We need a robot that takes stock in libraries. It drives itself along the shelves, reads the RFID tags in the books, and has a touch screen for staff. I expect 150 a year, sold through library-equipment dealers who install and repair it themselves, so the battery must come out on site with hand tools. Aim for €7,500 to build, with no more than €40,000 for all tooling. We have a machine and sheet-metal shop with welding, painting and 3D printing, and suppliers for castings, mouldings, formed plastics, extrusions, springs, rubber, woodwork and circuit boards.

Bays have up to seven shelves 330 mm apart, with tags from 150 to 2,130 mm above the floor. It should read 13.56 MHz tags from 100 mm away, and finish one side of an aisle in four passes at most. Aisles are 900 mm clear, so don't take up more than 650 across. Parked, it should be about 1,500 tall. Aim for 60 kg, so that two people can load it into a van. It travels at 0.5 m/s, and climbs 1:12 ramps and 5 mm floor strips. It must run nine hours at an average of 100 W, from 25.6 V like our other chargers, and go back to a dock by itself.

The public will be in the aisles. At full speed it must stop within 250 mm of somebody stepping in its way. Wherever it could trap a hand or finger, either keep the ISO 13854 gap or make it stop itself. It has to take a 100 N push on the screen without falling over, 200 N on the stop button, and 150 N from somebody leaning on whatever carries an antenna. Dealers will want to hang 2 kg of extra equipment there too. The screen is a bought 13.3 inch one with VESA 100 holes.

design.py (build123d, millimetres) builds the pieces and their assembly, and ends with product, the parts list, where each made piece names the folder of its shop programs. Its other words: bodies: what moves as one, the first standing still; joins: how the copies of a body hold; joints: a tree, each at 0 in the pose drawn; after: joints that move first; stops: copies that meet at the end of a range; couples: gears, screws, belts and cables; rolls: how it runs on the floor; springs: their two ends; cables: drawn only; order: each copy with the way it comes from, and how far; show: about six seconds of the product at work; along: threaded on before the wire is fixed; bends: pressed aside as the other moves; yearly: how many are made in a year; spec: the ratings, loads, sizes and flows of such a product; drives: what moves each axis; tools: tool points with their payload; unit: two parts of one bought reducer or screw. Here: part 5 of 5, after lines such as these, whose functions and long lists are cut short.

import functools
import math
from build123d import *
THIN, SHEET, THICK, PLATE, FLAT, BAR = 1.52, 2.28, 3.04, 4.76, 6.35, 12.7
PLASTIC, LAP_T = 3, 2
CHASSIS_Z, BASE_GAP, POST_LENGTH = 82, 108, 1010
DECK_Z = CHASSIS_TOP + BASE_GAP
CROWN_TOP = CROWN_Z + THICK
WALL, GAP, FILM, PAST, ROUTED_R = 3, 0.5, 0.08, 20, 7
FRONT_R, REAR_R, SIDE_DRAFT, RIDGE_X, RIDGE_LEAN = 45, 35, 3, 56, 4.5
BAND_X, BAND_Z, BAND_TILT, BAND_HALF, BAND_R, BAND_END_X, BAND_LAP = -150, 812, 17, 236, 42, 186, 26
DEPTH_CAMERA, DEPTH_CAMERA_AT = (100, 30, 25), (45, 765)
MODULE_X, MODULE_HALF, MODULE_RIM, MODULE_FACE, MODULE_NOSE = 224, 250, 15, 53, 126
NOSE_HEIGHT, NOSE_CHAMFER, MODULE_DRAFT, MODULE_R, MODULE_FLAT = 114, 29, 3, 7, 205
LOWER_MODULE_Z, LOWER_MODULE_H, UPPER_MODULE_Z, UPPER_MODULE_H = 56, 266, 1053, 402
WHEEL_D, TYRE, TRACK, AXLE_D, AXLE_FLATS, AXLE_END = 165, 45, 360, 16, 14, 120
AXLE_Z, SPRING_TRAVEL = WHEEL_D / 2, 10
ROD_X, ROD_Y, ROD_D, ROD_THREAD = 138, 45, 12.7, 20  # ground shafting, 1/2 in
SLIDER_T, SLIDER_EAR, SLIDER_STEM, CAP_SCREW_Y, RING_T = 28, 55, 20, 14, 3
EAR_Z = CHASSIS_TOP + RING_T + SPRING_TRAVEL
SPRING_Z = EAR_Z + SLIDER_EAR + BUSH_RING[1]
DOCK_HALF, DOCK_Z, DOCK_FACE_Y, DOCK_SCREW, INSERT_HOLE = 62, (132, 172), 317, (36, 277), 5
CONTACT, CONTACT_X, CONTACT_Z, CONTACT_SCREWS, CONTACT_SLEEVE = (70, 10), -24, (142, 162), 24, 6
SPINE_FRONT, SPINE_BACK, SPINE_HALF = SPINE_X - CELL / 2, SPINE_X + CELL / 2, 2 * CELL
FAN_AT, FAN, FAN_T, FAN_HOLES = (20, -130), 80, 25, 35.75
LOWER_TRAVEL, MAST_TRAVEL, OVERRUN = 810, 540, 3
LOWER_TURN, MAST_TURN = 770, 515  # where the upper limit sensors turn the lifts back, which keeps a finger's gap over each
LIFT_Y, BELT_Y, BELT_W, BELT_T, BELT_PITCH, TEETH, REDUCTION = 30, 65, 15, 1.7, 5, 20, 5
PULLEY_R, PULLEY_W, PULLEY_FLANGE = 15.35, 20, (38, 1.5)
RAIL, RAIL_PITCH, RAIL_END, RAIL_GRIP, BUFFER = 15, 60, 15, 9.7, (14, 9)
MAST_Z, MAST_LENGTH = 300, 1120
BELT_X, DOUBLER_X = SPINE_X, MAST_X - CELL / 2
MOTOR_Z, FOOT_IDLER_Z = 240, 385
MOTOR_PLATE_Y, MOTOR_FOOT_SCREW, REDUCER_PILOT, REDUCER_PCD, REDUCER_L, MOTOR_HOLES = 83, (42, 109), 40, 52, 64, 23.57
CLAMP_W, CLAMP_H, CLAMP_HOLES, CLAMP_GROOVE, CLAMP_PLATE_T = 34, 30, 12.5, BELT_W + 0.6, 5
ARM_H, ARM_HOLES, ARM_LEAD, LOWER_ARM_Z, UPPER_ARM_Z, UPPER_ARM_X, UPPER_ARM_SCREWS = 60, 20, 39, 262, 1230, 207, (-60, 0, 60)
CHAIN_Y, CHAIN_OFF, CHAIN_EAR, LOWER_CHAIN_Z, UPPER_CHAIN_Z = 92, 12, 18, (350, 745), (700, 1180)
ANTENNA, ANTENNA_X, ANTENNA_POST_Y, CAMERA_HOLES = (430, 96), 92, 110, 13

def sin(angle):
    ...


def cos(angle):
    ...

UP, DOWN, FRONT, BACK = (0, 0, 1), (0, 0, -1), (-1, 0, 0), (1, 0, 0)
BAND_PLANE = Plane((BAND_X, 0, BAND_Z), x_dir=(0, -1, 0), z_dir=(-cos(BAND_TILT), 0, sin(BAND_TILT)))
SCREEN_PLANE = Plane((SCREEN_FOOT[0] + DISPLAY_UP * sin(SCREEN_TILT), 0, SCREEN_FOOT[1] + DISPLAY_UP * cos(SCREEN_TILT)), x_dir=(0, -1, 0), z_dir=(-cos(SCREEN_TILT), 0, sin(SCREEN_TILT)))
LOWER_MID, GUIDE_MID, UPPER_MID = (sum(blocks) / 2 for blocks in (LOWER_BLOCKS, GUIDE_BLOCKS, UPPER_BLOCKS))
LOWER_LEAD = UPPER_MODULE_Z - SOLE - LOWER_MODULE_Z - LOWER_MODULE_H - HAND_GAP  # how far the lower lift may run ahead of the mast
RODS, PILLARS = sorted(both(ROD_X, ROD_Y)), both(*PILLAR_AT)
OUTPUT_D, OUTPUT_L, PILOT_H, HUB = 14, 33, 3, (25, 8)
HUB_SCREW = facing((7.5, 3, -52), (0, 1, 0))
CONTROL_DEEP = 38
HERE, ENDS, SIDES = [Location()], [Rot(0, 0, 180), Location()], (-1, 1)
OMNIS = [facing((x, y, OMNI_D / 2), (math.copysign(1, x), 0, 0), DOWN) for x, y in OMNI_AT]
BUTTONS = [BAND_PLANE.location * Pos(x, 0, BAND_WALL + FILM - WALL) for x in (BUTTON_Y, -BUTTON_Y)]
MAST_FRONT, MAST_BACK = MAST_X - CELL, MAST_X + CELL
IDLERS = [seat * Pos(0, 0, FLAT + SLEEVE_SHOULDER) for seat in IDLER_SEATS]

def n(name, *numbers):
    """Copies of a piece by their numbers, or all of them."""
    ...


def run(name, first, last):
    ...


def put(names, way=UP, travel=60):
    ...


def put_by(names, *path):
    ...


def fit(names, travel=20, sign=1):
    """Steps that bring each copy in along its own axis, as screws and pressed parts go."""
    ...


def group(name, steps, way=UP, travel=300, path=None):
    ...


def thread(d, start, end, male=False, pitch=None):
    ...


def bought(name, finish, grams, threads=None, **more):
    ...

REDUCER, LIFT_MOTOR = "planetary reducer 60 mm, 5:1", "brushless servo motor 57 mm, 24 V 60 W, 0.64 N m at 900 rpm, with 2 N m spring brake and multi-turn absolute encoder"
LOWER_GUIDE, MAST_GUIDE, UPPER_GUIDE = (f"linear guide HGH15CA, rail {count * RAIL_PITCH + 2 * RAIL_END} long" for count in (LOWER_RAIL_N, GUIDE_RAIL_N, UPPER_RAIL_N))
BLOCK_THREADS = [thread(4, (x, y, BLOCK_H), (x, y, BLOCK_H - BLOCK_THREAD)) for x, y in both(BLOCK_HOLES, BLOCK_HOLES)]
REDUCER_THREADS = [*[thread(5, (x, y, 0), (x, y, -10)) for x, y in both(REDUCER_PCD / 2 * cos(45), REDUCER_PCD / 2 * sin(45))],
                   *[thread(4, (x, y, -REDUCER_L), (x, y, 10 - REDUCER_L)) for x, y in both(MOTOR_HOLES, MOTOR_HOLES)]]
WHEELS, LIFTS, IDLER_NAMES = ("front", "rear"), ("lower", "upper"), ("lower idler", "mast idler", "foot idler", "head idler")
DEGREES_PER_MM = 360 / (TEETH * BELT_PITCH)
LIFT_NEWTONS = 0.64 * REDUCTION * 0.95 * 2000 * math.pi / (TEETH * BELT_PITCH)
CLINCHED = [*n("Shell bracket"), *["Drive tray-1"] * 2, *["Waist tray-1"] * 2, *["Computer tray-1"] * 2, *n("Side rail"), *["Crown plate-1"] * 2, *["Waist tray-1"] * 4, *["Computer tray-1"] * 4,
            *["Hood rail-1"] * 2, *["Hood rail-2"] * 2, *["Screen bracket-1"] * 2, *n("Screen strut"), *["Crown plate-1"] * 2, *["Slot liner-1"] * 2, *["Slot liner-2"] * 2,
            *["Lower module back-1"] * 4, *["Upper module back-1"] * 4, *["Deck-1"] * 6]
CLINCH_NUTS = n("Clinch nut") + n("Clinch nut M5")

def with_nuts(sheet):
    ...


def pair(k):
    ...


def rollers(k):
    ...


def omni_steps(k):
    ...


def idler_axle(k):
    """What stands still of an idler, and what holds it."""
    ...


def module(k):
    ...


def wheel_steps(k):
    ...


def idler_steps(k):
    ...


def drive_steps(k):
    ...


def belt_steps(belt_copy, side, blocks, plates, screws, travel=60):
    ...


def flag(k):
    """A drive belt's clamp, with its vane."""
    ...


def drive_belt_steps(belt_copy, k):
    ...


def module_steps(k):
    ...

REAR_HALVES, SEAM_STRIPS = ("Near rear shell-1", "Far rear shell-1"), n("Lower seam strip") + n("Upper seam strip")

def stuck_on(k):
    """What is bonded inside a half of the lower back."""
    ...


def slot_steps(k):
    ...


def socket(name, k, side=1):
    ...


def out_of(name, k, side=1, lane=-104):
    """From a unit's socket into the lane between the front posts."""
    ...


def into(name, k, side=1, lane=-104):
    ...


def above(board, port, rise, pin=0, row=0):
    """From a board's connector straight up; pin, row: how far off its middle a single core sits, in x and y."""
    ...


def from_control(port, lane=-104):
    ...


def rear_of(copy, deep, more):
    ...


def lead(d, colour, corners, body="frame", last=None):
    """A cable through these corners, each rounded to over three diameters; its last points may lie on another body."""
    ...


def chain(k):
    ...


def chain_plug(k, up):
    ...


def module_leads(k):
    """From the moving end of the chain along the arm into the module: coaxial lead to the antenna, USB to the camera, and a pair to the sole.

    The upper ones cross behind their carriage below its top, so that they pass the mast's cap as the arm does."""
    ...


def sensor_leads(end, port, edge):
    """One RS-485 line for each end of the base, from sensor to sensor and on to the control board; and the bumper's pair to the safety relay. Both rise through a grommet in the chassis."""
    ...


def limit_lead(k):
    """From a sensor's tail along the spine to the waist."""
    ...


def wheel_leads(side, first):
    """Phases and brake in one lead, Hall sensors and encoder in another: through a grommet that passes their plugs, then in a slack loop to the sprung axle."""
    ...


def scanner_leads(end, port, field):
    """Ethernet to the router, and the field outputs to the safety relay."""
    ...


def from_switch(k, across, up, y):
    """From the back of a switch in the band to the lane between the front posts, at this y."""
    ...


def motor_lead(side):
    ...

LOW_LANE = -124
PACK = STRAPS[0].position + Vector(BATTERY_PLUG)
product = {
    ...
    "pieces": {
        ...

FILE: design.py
        "Dowel": {"bought": "ISO2338 5x10"},
        "Lower block": bought(LOWER_GUIDE, "steel", 180, BLOCK_THREADS),
        "Mast block": bought(MAST_GUIDE, "steel", 180, BLOCK_THREADS),
        "Upper block": bought(UPPER_GUIDE, "steel", 180, BLOCK_THREADS),
        "Carriage screw": bought("socket cap screw M4x12 with captive spring washer", "blackened steel", 2, [thread(4, (0, 0, 0), (0, 0, -10.8), male=True)]),
        "Guide screw": {"bought": "ISO10642 M4x10"},
        "Plate screw": {"bought": "ISO7380 M5x12"},
        "Arm screw": {"bought": "ISO10642 M5x16"},
        "Reducer housing": bought(REDUCER, "aluminium", 560, REDUCER_THREADS),
        "Reducer output": bought(REDUCER, "steel", 250),
        "Reducer input": bought(REDUCER, "steel", 90, [thread(3, tuple((HUB_SCREW * Pos(0, 0, -3.5)).position), tuple((HUB_SCREW * Pos(0, 0, -11)).position))]),
        "Hub screw": {"bought": "ISO4762 M3x10"},
        "Lift stator": bought(LIFT_MOTOR, "black paint", 1000),
        "Lift rotor": bought(LIFT_MOTOR, "steel", 250),
        "Reducer screw": {"bought": "ISO4762 M5x12"},
        "Motor screw": {"bought": "ISO4762 M4x12"},
        "Idler": bought("toothed idler HTD 5M, 20 teeth, 15 wide, for two 688 bearings", "aluminium", 30),
        "Guard screw": {"bought": "ISO4762 M4x50"},
        "Drive pulley": bought("timing pulley HTD 5M, 20 teeth, 15 wide, bore 14 with keyway", "aluminium", 35, [thread(4, (HUB[0] / 2, 0, -HUB[1] / 2), (OUTPUT_D / 2, 0, -HUB[1] / 2))]),
        "Pulley screw": {"bought": "ISO4026 M4x5"},
        "Bearing inner ring": {"bought": "BEARING 688"},
        "Bearing outer ring": {"bought": "BEARING 688"},
        "Idler washer": {"bought": "ISO7089 M5"},
        "Idler screw": {"bought": "ISO4762 M5x35"},
        "Lower belt": bought("timing belt HTD 1945-5M-15", "black rubber", 115, material="rubber"),
        "Mast belt": bought("timing belt HTD 1500-5M-15", "black rubber", 90, material="rubber"),
        "Doubling belt": bought("timing belt HTD 2100-5M-15", "black rubber", 120, material="rubber"),
        "Clamp plate": bought("toothed clamp plate for HTD 5M belt, 15 wide", "zinc steel", 38, [thread(4, (x, 0, 0), (x, 0, CLAMP_PLATE_T)) for x in (-CLAMP_HOLES, CLAMP_HOLES)]),
        "Flag screw": {"bought": "ISO4762 M4x40"},
        "Flag nut": {"bought": "ISO4032 M4"},
        "Short clamp screw": {"bought": "ISO4762 M4x35"},
        "Long clamp screw": {"bought": "ISO4762 M4x55"},
        "Limit sensor": bought("flat inductive sensor 28 x 12 x 7, 4 mm range, 12 V, NPN", "#d8781c plastic", 15),
        "Limit screw": {"bought": "ISO7380 M3x10"},
        "Chain end": bought("end link of a multi-axis cable chain, with coaxial, USB and two-pole sockets", "black plastic", 15),
        "Chain screw": {"bought": "ISO7380 M4x8"},
        "Module screw": {"bought": "ISO7380 M5x16"},
        "Flange screw": {"bought": "ISO7380 M4x6"},
        "Shelf camera": bought("USB camera 8 MP, 5 V 1 W", "black plastic", 35, [thread(3, (x, 0, 0), (x, 0, 8)) for x in (-CAMERA_HOLES, CAMERA_HOLES)]),
        "Antenna screw": {"bought": "ISO7380 M4x12"},
        "Camera screw": {"bought": "ISO7380 M3x8"},
        "Cover screw": {"bought": "ISO7380 M4x8", "finish": "blackened steel"},
        "Band screw": {"bought": "ISO7380 M4x8"},
        "Shell screw": {"bought": "ISO7380 M4x10", "finish": "zinc steel"},
        "Door screw": {"bought": "ISO7380 M4x10"},
        "Door nut": bought("bonding nut M4 on an 18 mm base", "stainless steel", 3, [thread(4, (0, 0, 0), (0, 0, 5))]),
        "Hood screw": {"bought": "ISO7380 M4x8", "finish": "blackened steel"},
        "Chassis grommet": bought("rubber grommet for a 12.5 hole in 5 mm plate", "black rubber", 1, material="rubber"),
        "Module grommet": bought("oblong rubber grommet for a 24 x 12.5 hole in 1.5 mm sheet", "black rubber", 1, material="rubber"),
        "Foot switch": bought("self-adhesive foam switching bumper 496 x 124, 16 thick, made to shape, trips within 2 and gives 11, with 8k2 end resistor", "white plastic", 150, material="foam"),
        "Long brush": bought("self-adhesive brush strip, 530 long", "black plastic", 20, flexible=True),
        "Middle brush": bought("self-adhesive brush strip, 370 long", "black plastic", 15, flexible=True),
        "Short brush": bought("self-adhesive brush strip, 230 long", "black plastic", 10, flexible=True),
        "Front brush": bought("self-adhesive brush strip, 145 long, bristles 27", "black plastic", 8, flexible=True),
        "Side brush": bought("self-adhesive brush strip, 95 long, bristles 25", "black plastic", 5, flexible=True),
        "Rear brush": bought("self-adhesive brush strip, 90 long, bristles 19 square to its back", "black plastic", 5, flexible=True),
    },
    "bodies": {
        "frame": ["Chassis-1"],
        **{f"{name} slider": [f"Wheel slider-{k}", f"Bump stop-{k}", f"Axle cap-{k}", f"Hub stator-{k}", *n("Slider bush", *pair(k)), *n("Axle screw", *pair(k))] for k, name in enumerate(WHEELS, 1)},
        **{f"{name} wheel": [f"Hub rotor-{k}", f"Tyre-{k}"] for k, name in enumerate(WHEELS, 1)},
        **{f"omni {k}": [f"Omni hub-{k}", *rollers(k)] for k in range(1, 5)},
        **{f"{name} pulley": [f"Reducer output-{k}", f"Drive pulley-{k}", f"Pulley screw-{k}"] for k, name in enumerate(LIFTS, 1)},
        **{f"{name} rotor": [f"Lift rotor-{k}", f"Reducer input-{k}", f"Hub screw-{k}"] for k, name in enumerate(LIFTS, 1)},
        **{name: [f"Idler-{k}", *n("Bearing outer ring", *pair(k))] for k, name in enumerate(IDLER_NAMES, 1)},
        "lower carriage": ["Lower carriage-1", *n("Lower block"), *run("Carriage screw", 1, 8), "Lower arm-1", "Stop finger-1", *n("Arm screw", 1, 2, 6, 7), *flag(1), "Chain end-3", "Chain screw-3", *module(1)],
        "mast": ["Mast-1", "Mast cap-1", "Mast foot-1", "Mast rail-1", "Upper rail-1", "Mast nut bar-1", "Upper nut bar-1", *run("Rail screw", 8, 18), *run("Buffer spacer", 3, 6), *run("Rail buffer", 3, 7), *run("Buffer screw", 3, 6), "Stop screw-1",
                 *idler_axle(3), *idler_axle(4), *run("Plate screw", 12, 15), *n("T-nut M5", 32, 33), "Idler guard-1", "Guard screw-1", *n("T-nut M4", 19, 20), *flag(2),
                 "Doubling belt-1"],
        "upper carriage": ["Upper carriage-1", *n("Upper block"), *run("Carriage screw", 9, 16), "Upper arm-1", *n("Arm screw", 3, 4, 5), "Long clamp block-1", "Clamp plate-4", *n("Long clamp screw"),
                           "Chain end-4", "Chain screw-4", *module(2)],
    },
    "joins": [
        *[[nut, sheet, "press"] for nut, sheet in zip(CLINCH_NUTS, CLINCHED)],
        *[[f"Board standoff-{k}", "Deck-1" if k < 5 else "Waist tray-1", "press"] for k in range(1, 9)],
        *[[f"Slider bush-{k}", f"Wheel slider-{(k + 1) // 2}", "glue"] for k in range(1, 5)],  # retaining compound: a press would close the ball tracks
        *[[pin, "Guide plate-1", "press"] for pin in n("Dowel")],
        *[[f"Rebound ring-{k}", f"Guide rod-{k}", "press"] for k in range(1, 5)],
        *[[f"Bearing outer ring-{k}", f"Idler-{(k + 1) // 2}", "press"] for k in range(1, 9)],
        *[[insert, "Charging block-1", "press"] for insert in n("Block insert")],  # melted in with a hot tip, not pressed cold
        ["Foam strip-1", "Battery strap-2", "glue"], *[[copy, shell, "glue"] for k, shell in enumerate(REAR_HALVES, 1) for copy in stuck_on(k)],
        *[[f"Reducer input-{k}", f"Lift rotor-{k}", "clamp"] for k in (1, 2)],
        *[[strip, skirt, "glue"] for k, skirt in enumerate(("Skirt-1", "Dock skirt-1"), 1) for strip in (f"Edge strip-{k}", f"Short edge strip-{k}")], *[[f"Bumper-{k}", f"Scanner sill-{k}", "glue"] for k in (1, 2)],
        ["Speaker-1", "Console bracket-1", "glue"], ["Speaker disc-1", "Band front-1", "glue"], ["Bezel-1", "Hood-1", "glue"],
        *[[strip, "Upper rear shell-1", "glue"] for strip in n("Middle brush") + n("Short brush") + n("Rear brush")], *[[strip, "Hood-1", "glue"] for strip in n("Front brush") + n("Side brush")],
        *[[f"Foot switch-{k}", f"{name.title()} module cover-1", "glue"] for k, name in enumerate(LIFTS, 1)], *[[panel, "Hood-1", "glue"] for panel in n("Cheek panel")],
        *[[strip, shell, "glue"] for strip, shell in zip(SEAM_STRIPS, (*REAR_HALVES, *["Upper rear shell-1"] * 2))],  # solvent cement, ABS on ABS
    ],
    "joints": [
        # On a flat floor each wheel stands at mid travel; it drops only into a dip
        *[{"name": f"{name} suspension", "type": "slide", "on": "frame", "moves": f"{name} slider", "at": [side * ROD_X, ROD_Y, EAR_Z + SLIDER_EAR / 2], "axis": list(UP), "range": [-SPRING_TRAVEL, SPRING_TRAVEL]}
          for side, name in zip(SIDES, WHEELS)],
        *[{"name": f"{name} wheel", "type": "hinge", "on": f"{name} slider", "moves": f"{name} wheel", "at": [side * TRACK / 2, 0, AXLE_Z], "axis": list(FRONT)} for side, name in zip(SIDES, WHEELS)],
        *[{"name": f"omni {k}", "type": "hinge", "on": "frame", "moves": f"omni {k}", "at": list(place.position), "axis": list(FRONT)} for k, place in enumerate(OMNIS, 1)],
        # The lifts work from 0 to where their upper limit sensors turn them back; the way on past each sensor ends on a buffer. The stop finger holds the lower lift back until the mast has risen
        {"name": "lower lift", "type": "slide", "on": "frame", "moves": "lower carriage", "at": [SPINE_BACK + RAIL, -LIFT_Y, LOWER_MID], "axis": list(UP), "range": [-OVERRUN, LOWER_TRAVEL + OVERRUN], "after": {"mast": LOWER_TRAVEL + 2 * OVERRUN - LOWER_LEAD}},
        {"name": "mast", "type": "slide", "on": "frame", "moves": "mast", "at": [MAST_FRONT - RAIL, LIFT_Y, GUIDE_MID], "axis": list(UP), "range": [-OVERRUN, MAST_TRAVEL + OVERRUN]},
        {"name": "upper lift", "type": "slide", "on": "mast", "moves": "upper carriage", "at": [MAST_BACK + RAIL, LIFT_Y, UPPER_MID], "axis": list(UP), "range": [-OVERRUN, MAST_TRAVEL + OVERRUN]},
        *[{"name": f"{name} {part}", "type": "hinge", "on": "frame", "moves": f"{name} {part}", "at": [BELT_X, side * y, MOTOR_Z], "axis": [0, -1, 0]}
          for side, name in zip(SIDES, LIFTS) for part, y in (("pulley", MOTOR_PLATE_Y + 8), ("rotor", MOTOR_PLATE_Y + REDUCER_L + 8))],
        *[{"name": name, "type": "hinge", "on": "frame" if k < 2 else "mast", "moves": name, "at": list((IDLERS[k] * Pos(0, 0, PULLEY_W / 2)).position), "axis": [0, -1, 0]} for k, name in enumerate(IDLER_NAMES)],
    ],
    "stops": [
        *[{"joint": f"{name} suspension", "at": at, "between": between} for k, name in enumerate(WHEELS, 1)
          for at, between in ((-SPRING_TRAVEL, [f"Wheel slider-{k}", f"Rebound ring-{2 * k}"]), (SPRING_TRAVEL, [f"Bump stop-{k}", "Deck-1"]))],
        {"joint": "lower lift", "at": -OVERRUN, "between": ["Lower block-1", "Rail buffer-1"]}, {"joint": "lower lift", "at": LOWER_TRAVEL + OVERRUN, "between": ["Lower block-2", "Rail buffer-2"]},
        {"joint": "mast", "at": -OVERRUN, "between": ["Mast block-2", "Rail buffer-4"]}, {"joint": "mast", "at": MAST_TRAVEL + OVERRUN, "between": ["Mast block-1", "Rail buffer-3"]},
        {"joint": "upper lift", "at": -OVERRUN, "between": ["Upper block-1", "Rail buffer-5"]}, {"joint": "upper lift", "at": MAST_TRAVEL + OVERRUN, "between": ["Upper block-2", "Rail buffer-6"]},
    ],
    "couples": [
        {"follows": "lower pulley", "drive": "lower lift", "ratio": DEGREES_PER_MM, "between": ["Drive pulley-1", "Clamp plate-1"], "belt": "Lower belt-1"},
        {"follows": "upper pulley", "drive": "mast", "ratio": DEGREES_PER_MM, "between": ["Drive pulley-2", "Clamp plate-2"], "belt": "Mast belt-1"},
        *[{"follows": f"{name} rotor", "drive": f"{name} pulley", "ratio": REDUCTION, "between": [f"Reducer input-{k}", f"Reducer output-{k}"], "unit": True} for k, name in enumerate(LIFTS, 1)],
        {"follows": "lower idler", "drive": "lower pulley", "between": ["Idler-1", "Drive pulley-1"], "belt": "Lower belt-1"},
        {"follows": "mast idler", "drive": "upper pulley", "between": ["Idler-2", "Drive pulley-2"], "belt": "Mast belt-1"},
        {"follows": "head idler", "drive": "mast", "ratio": DEGREES_PER_MM, "between": ["Idler-4", "Clamp plate-3"], "belt": "Doubling belt-1"},
        {"follows": "foot idler", "drive": "head idler", "between": ["Idler-3", "Idler-4"], "belt": "Doubling belt-1"},
        {"follows": "upper lift", "drive": "head idler", "ratio": 1 / DEGREES_PER_MM, "between": ["Clamp plate-4", "Idler-4"], "belt": "Doubling belt-1"},
    ],
    # The wheel driver ramps at 0.5 m/s2 and gives no more torque than the brakes, 1.4 m/s2, except at a crawl over a floor edge; with the lifts up, the trailing omni wheels stay down to 2 m/s2
    # Down a ramp the control board, by its tilt sensor, holds the speed to 0.4 m/s
    # The lift drivers stop and back off when a lift meets 40 N more than its own weight and friction
    "drives": [
        *[{"joint": f"{name} wheel", "by": [f"Hub stator-{k}", f"Hub rotor-{k}"], "rated": 5, "peak": 12, "speed": 348, "brake": True} for k, name in enumerate(WHEELS, 1)],
        {"joint": "lower lift", "by": ["Lift stator-1", "Lift rotor-1"], "rated": round(LIFT_NEWTONS), "peak": round(2 * LIFT_NEWTONS), "speed": 100, "brake": True},
        {"joint": "mast", "by": ["Lift stator-2", "Lift rotor-2"], "rated": round(LIFT_NEWTONS), "peak": round(2 * LIFT_NEWTONS), "speed": 50, "brake": True},
    ],
    "tools": [{"on": f"{name.title()} module back-1", "at": [MODULE_X + ANTENNA_X, 0, z + NOSE_HEIGHT / 2], "payload_kg": 2} for name, z in zip(LIFTS, (LOWER_MODULE_Z, UPPER_MODULE_Z))],
    "rolls": {"along": [0, 1, 0], "wheels": [*[[f"{name} wheel", f"Tyre-{k}"] for k, name in enumerate(WHEELS, 1)], *[[f"omni {k}", *rollers(k)] for k in range(1, 5)]]},
    "bends": [*[[strip, "Lower arm-1"] for strip in n("Long brush") + n("Middle brush")], *[[strip, "Upper arm-1"] for strip in n("Short brush")]],
    "springs": [{"copy": f"Wheel spring-{k}", "from": [f"{WHEELS[x > 0]} slider", [x, y, SPRING_Z]], "to": ["frame", [x, y, DECK_Z]]} for k, (x, y) in enumerate(RODS, 1)],

    # Supply rails
    #   24 V pack, 22 A: battery and 30 A fuse on the power board, in 4 mm2 cores. The dock contacts reach it through a 15 A fuse and an ideal diode, the hand charger's socket through 5 A and a diode; neither is ever live, and both wake a flat pack
    #   24 V switched, 22 A: behind the main switch, which thus cuts every load off pack and dock alike, while the pack goes on charging
    #   24 V drives, 17 A: behind force-guided relays in series on the power board, on the two channels of the safety relay; the drivers first charge through a relay, a resettable fuse and a resistor
    #   24 V logic, 4.5 A: 7.5 A fuse, converter; from there 19 V 2.2 A computer with cameras, 12 V 5 A screen, reader, router with scanners, control board with sensors, and fan, 24 V safety relay
    #   24 V release, 1.5 A: from the pack through a 3 A fuse to the key switch, whose two NO contacts feed a lead each; its two NC contacts, in series, trip the safety relay either way
    #     Turned left, the key stays and frees only the wheels' brakes: stopped or switched off, the robot can be rolled away with both lifts held. Held to the right, it frees only the lower lift's, so that the other hand can lift that module
    # Stop: the button, the key, both bumpers, both modules' soles and the scanners' fields trip the safety relay. By wire it takes the wheels' torque off, stops the lifts and sets all four brakes, which hold within 40 ms;
    #   0.1 s later it takes the lifts' torque off and opens the relays. The start button resets it, but only through the closed mirror contacts of all three relays; held down, it lets the robot creep off a pressed edge
    #   The fields reach 400 ahead of the bumpers, as wide as base and modules, and reset themselves; at the dock they are muted, and the speed is 0.1 m/s
    # Drives: each hub motor, with brake, Hall sensors and encoder, on the wheel driver; each lift motor, with brake and encoder, on its lift driver behind a 10 A fuse; all on CAN from the control board, as is the pack's gauge
    # Inputs: limit, drop, tilt and ultrasonic sensors, the start button and the speaker on the control board; the scanners' data and the reader on the router
    # Battery, main switch, dock and wheel supplies are single cores; every other lead holds its supply and return, and is tied to the trays' fronts where it passes them
    "cables": [
        *[lead(5, colour, [(PACK.X + pin, PACK.Y, PACK.Z), (PACK.X + pin, y, PACK.Z), (x, y, PACK.Z), (x, 150, PACK.Z), *above("Power board", "battery", 120, pin)[::-1]])
          for colour, pin, x, y in (("red", 3.6, -76, 242), ("black", -3.6, -56, 254))],
        *[lead(5, "red", [*from_switch(0, 0, pin, 177), (-104 - pin, 177, 370), *above("Power board", "switch", 80, row=-pin)[::-1]]) for pin in (-3.6, 3.6)],
        lead(4, "red", [*rear_of("Charge socket-1", CONTROL_DEEP, 24), (120, 238, 165), (120, 238, 300), (20, 100, 300), *above("Power board", "inlet", 80)[::-1]]),
        lead(3, "red", [*from_switch(1, 3, 3, 166), (-107, 166, 380), *above("Power board", "release", 70)[::-1]]),
        lead(3, "red", [*from_switch(1, 3, -3, 166), (-101, 166, 670), (-101, socket("Wheel driver", 9)[1], 530), *into("Wheel driver", 9, lane=-101)]),
        lead(3, "red", [*from_switch(1, -3, 3, 170), (-107, 170, 680), (-107, socket("Lift driver", 5, -1)[1], 530), *into("Lift driver", 5, -1, lane=-107)]),
        lead(3, "yellow", [*from_switch(1, -3, -3, 170), *into("Safety relay", 14, lane=-101)]),
        *[lead(4, colour, [(CONTACT_X - CONTACT_SCREWS, DOCK_FACE_Y + THICK - 20, z), (CONTACT_X - CONTACT_SCREWS, y, z), (CONTACT_X - CONTACT_SCREWS, y, 210 + rise), *above("Power board", "dock", rise, pin)[::-1]])
          for colour, z, y, rise, pin in zip(("black", "red"), CONTACT_Z, (245, 255), (66, 74), (-2.5, 2.5))],
        lead(6, "red", [*above("Power board", "converter", 60), (-90, 80, 270), (LOW_LANE, socket("Converter", 7)[1], 270), *into("Converter", 7, lane=LOW_LANE)]),
        *[lead(4, colour, [*above("Power board", "wheels", 160 + 2 * pin, pin), (-104, socket("Wheel driver", 7)[1] + pin, 400 + 2 * pin), *[(x, y + pin, z) for x, y, z in into("Wheel driver", 7)]]) for colour, pin in (("red", -3.6), ("black", 3.6))],
        *[lead(6, "red", [*above("Power board", f"{name} lift", 130), (-104, socket("Lift driver", 0, side)[1], 420), *into("Lift driver", 0, side)]) for side, name in zip(SIDES, LIFTS)],
        *wheel_leads(-1, 2), *wheel_leads(1, 5),
        *[motor_lead(side) for side in SIDES],
        *[lead(4, "red", [*out_of("Converter", k, lane=LOW_LANE), (-110, y, 690), (-110, y, 900), *into(name, port, lane=-110)]) for k, y, name, port in ((0, -115, "Computer", 3), (1, -32, "RFID reader", 0), (2, 105, "Router", 0))],
        lead(3, "red", [*out_of("Converter", 3, lane=LOW_LANE), *from_control("supply")[::-1]]),
        lead(3, "red", [*out_of("Converter", 4, lane=LOW_LANE), *into("Safety relay", 0)]),
        lead(3, "red", [*out_of("Converter", 5, lane=LOW_LANE), (-108, -105, 690), (-108, -105, 1150), (-68, -125, 1185), (-68, -125, CROWN_TOP + 12), (FAN_AT[0] - FAN / 2, -125, CROWN_TOP + 12)]),
        lead(4, "red", [*out_of("Converter", 6, lane=LOW_LANE), (-108, -85, 690), (-108, -85, 1150), (-68, -100, 1185), (-68, -100, 1240), (-22, -90, 1285), (-12, -14, 1290), *[(x, y - 14, z) for x, y, z in rear_of("Touch screen-1", 0, 45)[::-1]]]),
        lead(4, "yellow", [*rear_of("Stop button-1", CONTROL_DEEP, 25), (-100, 20, 790), (-100, socket("Safety relay", 1)[1], 770), *into("Safety relay", 1, lane=-100)]),
        lead(4, "yellow", [*out_of("Safety relay", 3), (-104, 120, 330), *above("Power board", "stop", 90)[::-1]]),
        *[lead(4, "yellow", [*out_of("Safety relay", k, lane=-116), (-116, socket("Safety relay", k)[1], 680), (-116, socket(name, port, side)[1], 530), *into(name, port, side, lane=-116)])
          for k, name, port, side in ((5, "Lift driver", 3, -1), (6, "Wheel driver", 4, 1), (7, "Lift driver", 3, 1))],
        lead(3, "yellow", [*out_of("Safety relay", 2, lane=-90), (-90, socket("Safety relay", 2)[1], 790), (-50, 30, 790), *above("Control board", "stop", 62)[::-1]]),
        lead(3, "grey", [*rear_of("Power button-1", CONTROL_DEEP, 20), (-60, 60, 800), *above("Control board", "button", 72)[::-1]]),
        lead(3, "yellow", [*rear_of("Power button-1", CONTROL_DEEP, 14), (-96, socket("Safety relay", 4)[1], 770), *into("Safety relay", 4, lane=-96)]),
        lead(3, "grey", [*from_control("charge", -108), (-118, 110, 330), *above("Power board", "charge", 90)[::-1]]),
        lead(4, "green", [*from_control("can", -100), *into("Wheel driver", 1, lane=-100)]),
        *[lead(4, "green", [*out_of("Wheel driver", k, lane=-120), *into("Lift driver", 2, side, lane=-120)]) for side, k in zip(SIDES, (0, 8))],
        lead(3, "green", [(PACK.X + 10, PACK.Y, PACK.Z), (PACK.X + 10, 230, PACK.Z), (-122, 230, 380), (-122, socket("Lift driver", 4)[1], 440), *into("Lift driver", 4, lane=-122)]),
        lead(4, "grey", [*from_control("host", -100), *into("Computer", 6, lane=-100)]),
        *[lead(4, "black", [(DEPTH_CAMERA_AT[0], side * (BAND_HALF - DEPTH_CAMERA[2]), DEPTH_CAMERA_AT[1]), (DEPTH_CAMERA_AT[0], side * 165, DEPTH_CAMERA_AT[1]), (DEPTH_CAMERA_AT[0], side * 165, 860), (-102, out_of("Computer", k)[0][1], 880), *into("Computer", k, lane=-102)])
          for side, k in zip(SIDES, (1, 7))],
        lead(6, "black", [*out_of("Computer", 9, lane=20), (20, 110, 1150), (20, 110, 1240), (-22, 100, 1290), (-12, 10, 1290), *rear_of("Touch screen-1", 0, 45)[::-1]]),
        lead(3, "grey", [*rear_of("Speaker-1", 24, 40), *above("Control board", "speaker", 55)[::-1]]),
        lead(5, "blue", [*out_of("Computer", 5, lane=-104), (-104, socket("Router", 1)[1], 1020), *into("Router", 1)]),
        lead(5, "blue", [*out_of("RFID reader", 3, lane=-98), *into("Router", 2, lane=-98)]),
        *scanner_leads(-1, 3, 12), *scanner_leads(1, 4, 13),
        *[limit_lead(k) for k in range(1, 5)],
        *sensor_leads(-1, "near sensors", 8), *sensor_leads(1, "far sensors", 9),
        *[lead(d, colour, [*out_of(name, k, lane=-98), (-98, out_of(name, k)[0][1], LOWER_CHAIN_Z[1] + 95 + up), (60, -150, LOWER_CHAIN_Z[1] + 95 + up), (110, *chain_plug(1, up)[1:]), chain_plug(1, up)])
          for d, colour, name, k, up in ((3, "black", "RFID reader", 1, 5), (4, "black", "Computer", 2, 0), (3, "yellow", "Safety relay", 10, -5))],
        *[lead(d, "black", [*start, (30, 150, 1100), (110, *chain_plug(2, up)[1:]), chain_plug(2, up)])
          for d, start, up in ((3, [*out_of("RFID reader", 2, lane=-98), (-98, socket("RFID reader", 2)[1], 1060)], 4), (4, out_of("Computer", 8)[:2], -4))],
        lead(3, "yellow", [*out_of("Safety relay", 11, lane=-98), (-98, socket("Safety relay", 11)[1], 1040), (30, 156, 1100), (110, *chain_plug(2, 0)[1:]), chain_plug(2, 0)]),
        chain(1), chain(2), *module_leads(1), *module_leads(2),
    ],
    "order": [
        put("Chassis-1"), *fit(n("Chassis grommet")),
        put(n("Guide rod") + n("Deck pillar")), *fit(run("Pillar screw", 1, 4)), put(n("Rebound ring"), UP, 120),
        *wheel_steps(1), *wheel_steps(2), *fit(run("Rod washer", 1, 4)), *fit(run("Rod screw", 1, 4), 25), put(n("Wheel spring"), UP, 70),
        put(n("Drop sensor"), DOWN, 20), *fit(n("Drop sensor screw")),
        put(n("Laser scanner")), *fit(n("Scanner screw")),
        *group("tower", [
            *with_nuts("Deck-1"), *fit(run("Board standoff", 1, 4), 20, -1), *fit(n("Deck grommet")), put("Converter-1"), *fit(n("Bracket screw", 5, 6)),
            *group("charging block", [put("Charging block-1"), put(n("Block insert"), UP, 12), *fit(n("Contact sleeve"), 10, -1), put(n("Charging contact"), (0, 1, 0), 10), *fit(n("Contact screw"), 25),
                                      *fit(n("Contact washer"), 12), *fit(n("Contact nut"), 12), *fit(["Charge socket-1"], 60), *fit(["Panel nut-1"], 35)], DOWN, 30), *fit(n("Charging block screw")),
            put(run("Post", 1, 4) + ["Spine-1"]), *fit(run("Post screw", 1, 4) + run("Post screw", 7, 10)),
            put(run("T-nut M5", 1, 27) + run("T-nut M5", 34, 45) + n("T-nut M4", 1, 2) + n("T-nut M3") + ["Lower nut bar-1"], UP, POST_LENGTH + 10),
            put("Spine gusset-1", UP, POST_LENGTH), *fit(n("Frame screw")), *fit(n("Gusset screw")), put("Power board-1"), *fit(run("Board screw", 1, 4)),
            *[step for k in (1, 2) for step in group(f"shell bracket {k}", with_nuts(f"Shell bracket-{k}"), UP, 30)], *fit(run("Bracket screw", 1, 4)),
            *drive_steps(1), *drive_steps(2), *fit(n("Limit sensor")), *fit(n("Limit screw")), *fit(n("Chain end", 1, 2)), *fit(n("Chain screw", 1, 2)), *idler_steps(1), *idler_steps(2),
            put(["Lower rail-1", *n("Lower block")], BACK, 40), *fit(run("Rail screw", 1, 7)), *fit(n("Buffer spacer", 1, 2)), *fit(n("Rail buffer", 1, 2)), *fit(n("Buffer screw", 1, 2), 35),
            *group("lower carriage", [put("Lower carriage-1"), put(["Lower arm-1", "Stop finger-1"], BACK, 20), *fit(n("Arm screw", 1, 2, 6, 7)), *fit(["Chain end-3"]), *fit(["Chain screw-3"])], BACK, 40),
            *fit(run("Carriage screw", 1, 8)), *drive_belt_steps("Lower belt-1", 1),
            put(n("Post", 5, 6), BACK, 60), *fit(n("Post screw", 5, 6))], UP, 80),  # the slot posts come last, since they stand behind the carriage's screws
        *fit(run("Rod washer", 5, 8)), *fit(run("Rod screw", 5, 8), 25), *fit(run("Pillar screw", 5, 8)),  # the tower's weight and the rods' long screws draw the deck down on the springs
        put(run("T-nut M4", 3, 18), UP, POST_LENGTH + 10),
        *group("drive tray", [*with_nuts("Drive tray-1"), put(["Wheel driver-1", *n("Lift driver")]), *fit(run("Unit screw", 1, 6))], UP, 820), *fit(run("Tray screw", 1, 4)),
        *group("waist tray", [*with_nuts("Waist tray-1"), *fit(run("Board standoff", 5, 8), 20, -1), put(["Control board-1", "Safety relay-1", *n("Camera riser")]), put(n("Depth camera")),
                              *fit(run("Board screw", 5, 8)), *fit(n("Unit screw", 7, 8)), *fit(n("Riser screw"), 50)], UP, 560), *fit(run("Tray screw", 5, 8)),
        *group("computer tray", [*with_nuts("Computer tray-1"), put(["Computer-1", "RFID reader-1", "Router-1"]), *fit(run("Unit screw", 9, 14))], UP, 340), *fit(n("Tray screw", 9, 10), 12), *fit(n("Tray screw", 11, 12), 70),
        *group("console", [put("Console bracket-1"), *fit(["Speaker-1"], 30, -1)], FRONT, 90), *fit(run("Tray screw", 13, 16)),
        *group("mast", [
            put("Mast-1"), put([*run("T-nut M5", 28, 33), *n("T-nut M4", 19, 20), "Mast nut bar-1", "Upper nut bar-1"], UP, MAST_LENGTH + 10),
            put(["Mast rail-1", *n("Mast block")], FRONT, 40), put(["Upper rail-1", *n("Upper block")], BACK, 40), *fit(run("Rail screw", 8, 18)), *fit(run("Buffer spacer", 3, 6)), *fit(run("Rail buffer", 3, 6)), *fit(run("Buffer screw", 3, 6), 35),
            put("Mast foot-1", FRONT, 20), *fit(n("Plate screw", 12, 13)), put("Mast cap-1"), *fit(n("Plate screw", 14, 15), 60), *idler_steps(3), *idler_steps(4),
            *group("guide plate", [put("Guide plate-1"), put(n("Dowel"), FRONT, 12)], FRONT, 20), *fit(n("Guide screw"))], path=((40, 0, 0), (0, 12, 0), (160, 0, 0))),
        *fit(n("Plate screw", 1, 2, 3), 130), *fit(["Rail buffer-7"]), *fit(["Stop screw-1"], 25),
        *drive_belt_steps("Mast belt-1", 2),
        *group("upper carriage", [put("Upper carriage-1"), put("Upper arm-1", BACK, 20), *fit(n("Arm screw", 3, 4, 5)), *fit(["Chain end-4"]), *fit(["Chain screw-4"])], BACK, 50), *fit(run("Carriage screw", 9, 16)),
        *belt_steps("Doubling belt-1", 1, ["Short clamp block-3", "Long clamp block-1"], n("Clamp plate", 3, 4), n("Short clamp screw") + n("Long clamp screw")), *fit(["Idler guard-1"], 50), *fit(["Guard screw-1"], 55),
        *[step for k in (1, 2) for step in group(f"side rail {k}", with_nuts(f"Side rail-{k}"), (0, SIDES[k - 1], 0), 30)], *fit(run("Tray screw", 17, 20)),
        *group("crown", [*with_nuts("Crown plate-1"), put("Fan-1"), *fit(n("Fan screw"), 35)], UP, 340), *fit(run("Post screw", 15, 20)),
        *group("screen", [*with_nuts("Screen bracket-1"), *fit(["Touch screen-1"]), *fit(n("Screen screw", 1, 2)),
                          *[step for k in (1, 2) for step in group(f"strut {k}", with_nuts(f"Screen strut-{k}"), BACK, 30)], *fit(n("Strut screw"))], UP, 40), *fit(run("Screen screw", 3, 6)),
        *[step for k in (1, 2) for step in group(f"hood rail {k}", with_nuts(f"Hood rail-{k}"), UP, 30)], *fit(run("Post screw", 11, 14)),
        put("Skirt-1", (0, -1, 0), 330), put("Dock skirt-1", (0, 1, 0), 330), put("Trim band-1", (0, -1, 0), 330), put("Trim band-2", (0, 1, 0), 330), *fit(n("Skirt screw")),
        *[step for k in range(1, 5) for step in omni_steps(k)], *fit(n("Omni screw")),  # the chassis lies on a stand until here
        *slot_steps(1), *slot_steps(2), put(n("Edge strip") + n("Short edge strip"), DOWN, 15),
        put("Battery strap-1", FRONT, 120), *fit(run("Strap screw", 1, 4)), put_by("Battery-1", (0, 0, 50), (-120, 0, 0)),
        *group("battery cap", [put("Battery strap-2"), put("Foam strip-1", DOWN, 20)], path=((0, 0, 25), (-120, 0, 0))), *fit(run("Strap screw", 5, 8)),
        *[put_by(plate, (0, (PLASTIC + GAP) * side, 0), (0, 0, -7), (0, 40 * side, 0)) for plate, side in zip(("Band side-1", "Switch panel-1"), SIDES)], *fit(n("Band screw")),
        *fit(["Main switch-1", "Release switch-1"], 45), put_by(n("Panel nut", 4, 5), (0, -60, 0), (300, 0, 0)),
        put("Band front-1", FRONT, 120), *fit(["Stop button-1", "Power button-1"], 45), *fit(n("Panel nut", 2, 3), 35), *fit(["Speaker disc-1"]),
        *fit(n("Rear standoff")),
        *[step for k, shell in enumerate(REAR_HALVES, 1) for step in group(f"lower back {k}", [put(shell), put(stuck_on(k), FRONT, 20)], BACK, 220)], *fit(run("Shell screw", 13, 20)), put(n("Service door"), BACK, 20), *fit(n("Door screw")),
        *group("upper back", [put("Upper rear shell-1"), put(n("Middle brush") + n("Short brush") + n("Rear brush"), FRONT, 20)], BACK, 220), *fit(run("Shell screw", 21, 28)),
        *[put(strip, (-cos(SIDE_DRAFT), side * sin(SIDE_DRAFT), 0), 40) for strip, side in zip(SEAM_STRIPS, SIDES * 2)],  # the seam's screws hold them while the cement sets
        put(["Lower front shell-1", "Upper front shell-1"], FRONT, 260), *fit(run("Shell screw", 1, 12)),
        *group("hood", [put("Hood-1"), *fit(n("Front brush") + n("Side brush"), 10, -1)], UP, 260), *fit(n("Hood screw")), *fit(["Bezel-1"]), *[put(panel, (0, side, 0), 20) for panel, side in zip(n("Cheek panel"), SIDES)],
        *module_steps(1), *module_steps(2),
    ],
    "show": [
        {"move": {"roll": 450}, "seconds": 1.2, "steady": True},
        {"move": {"lower lift": 405, "mast": 270}, "seconds": 1},
        {"move": {"roll": 0}, "seconds": 1.2, "steady": True},
        {"move": {"lower lift": LOWER_TURN, "mast": MAST_TURN}, "seconds": 1},
        {"move": {"roll": 450}, "seconds": 1.2, "steady": True},
        {"move": {"lower lift": 0, "mast": 0, "roll": 0}, "seconds": 1.4},
    ],
    "spec": {"size": [None, None, 1500], "grams": 60000, "volts": 25.6, "watts": 100, "run_hours": 9, "mates": [["Screen bracket-1", "VESA 100"]],
             "loads": [{"on": "Touch screen-1", "newtons": 100, "way": list(-SCREEN_PLANE.z_dir), "at": list(SCREEN_PLANE.offset(-WALL - GAP).origin)},
                       {"on": "Stop button-1", "newtons": 200, "way": list(-BAND_PLANE.z_dir), "at": list((BUTTONS[0] * Pos(0, 0, 21)).position)},
                       *[{"on": f"{name.title()} arm-1", "newtons": 150, "way": list(DOWN), "at": [MODULE_X, side * LIFT_Y, z]} for name, side, z in zip(LIFTS, SIDES, (LOWER_ARM_Z, UPPER_ARM_Z))]]},
}
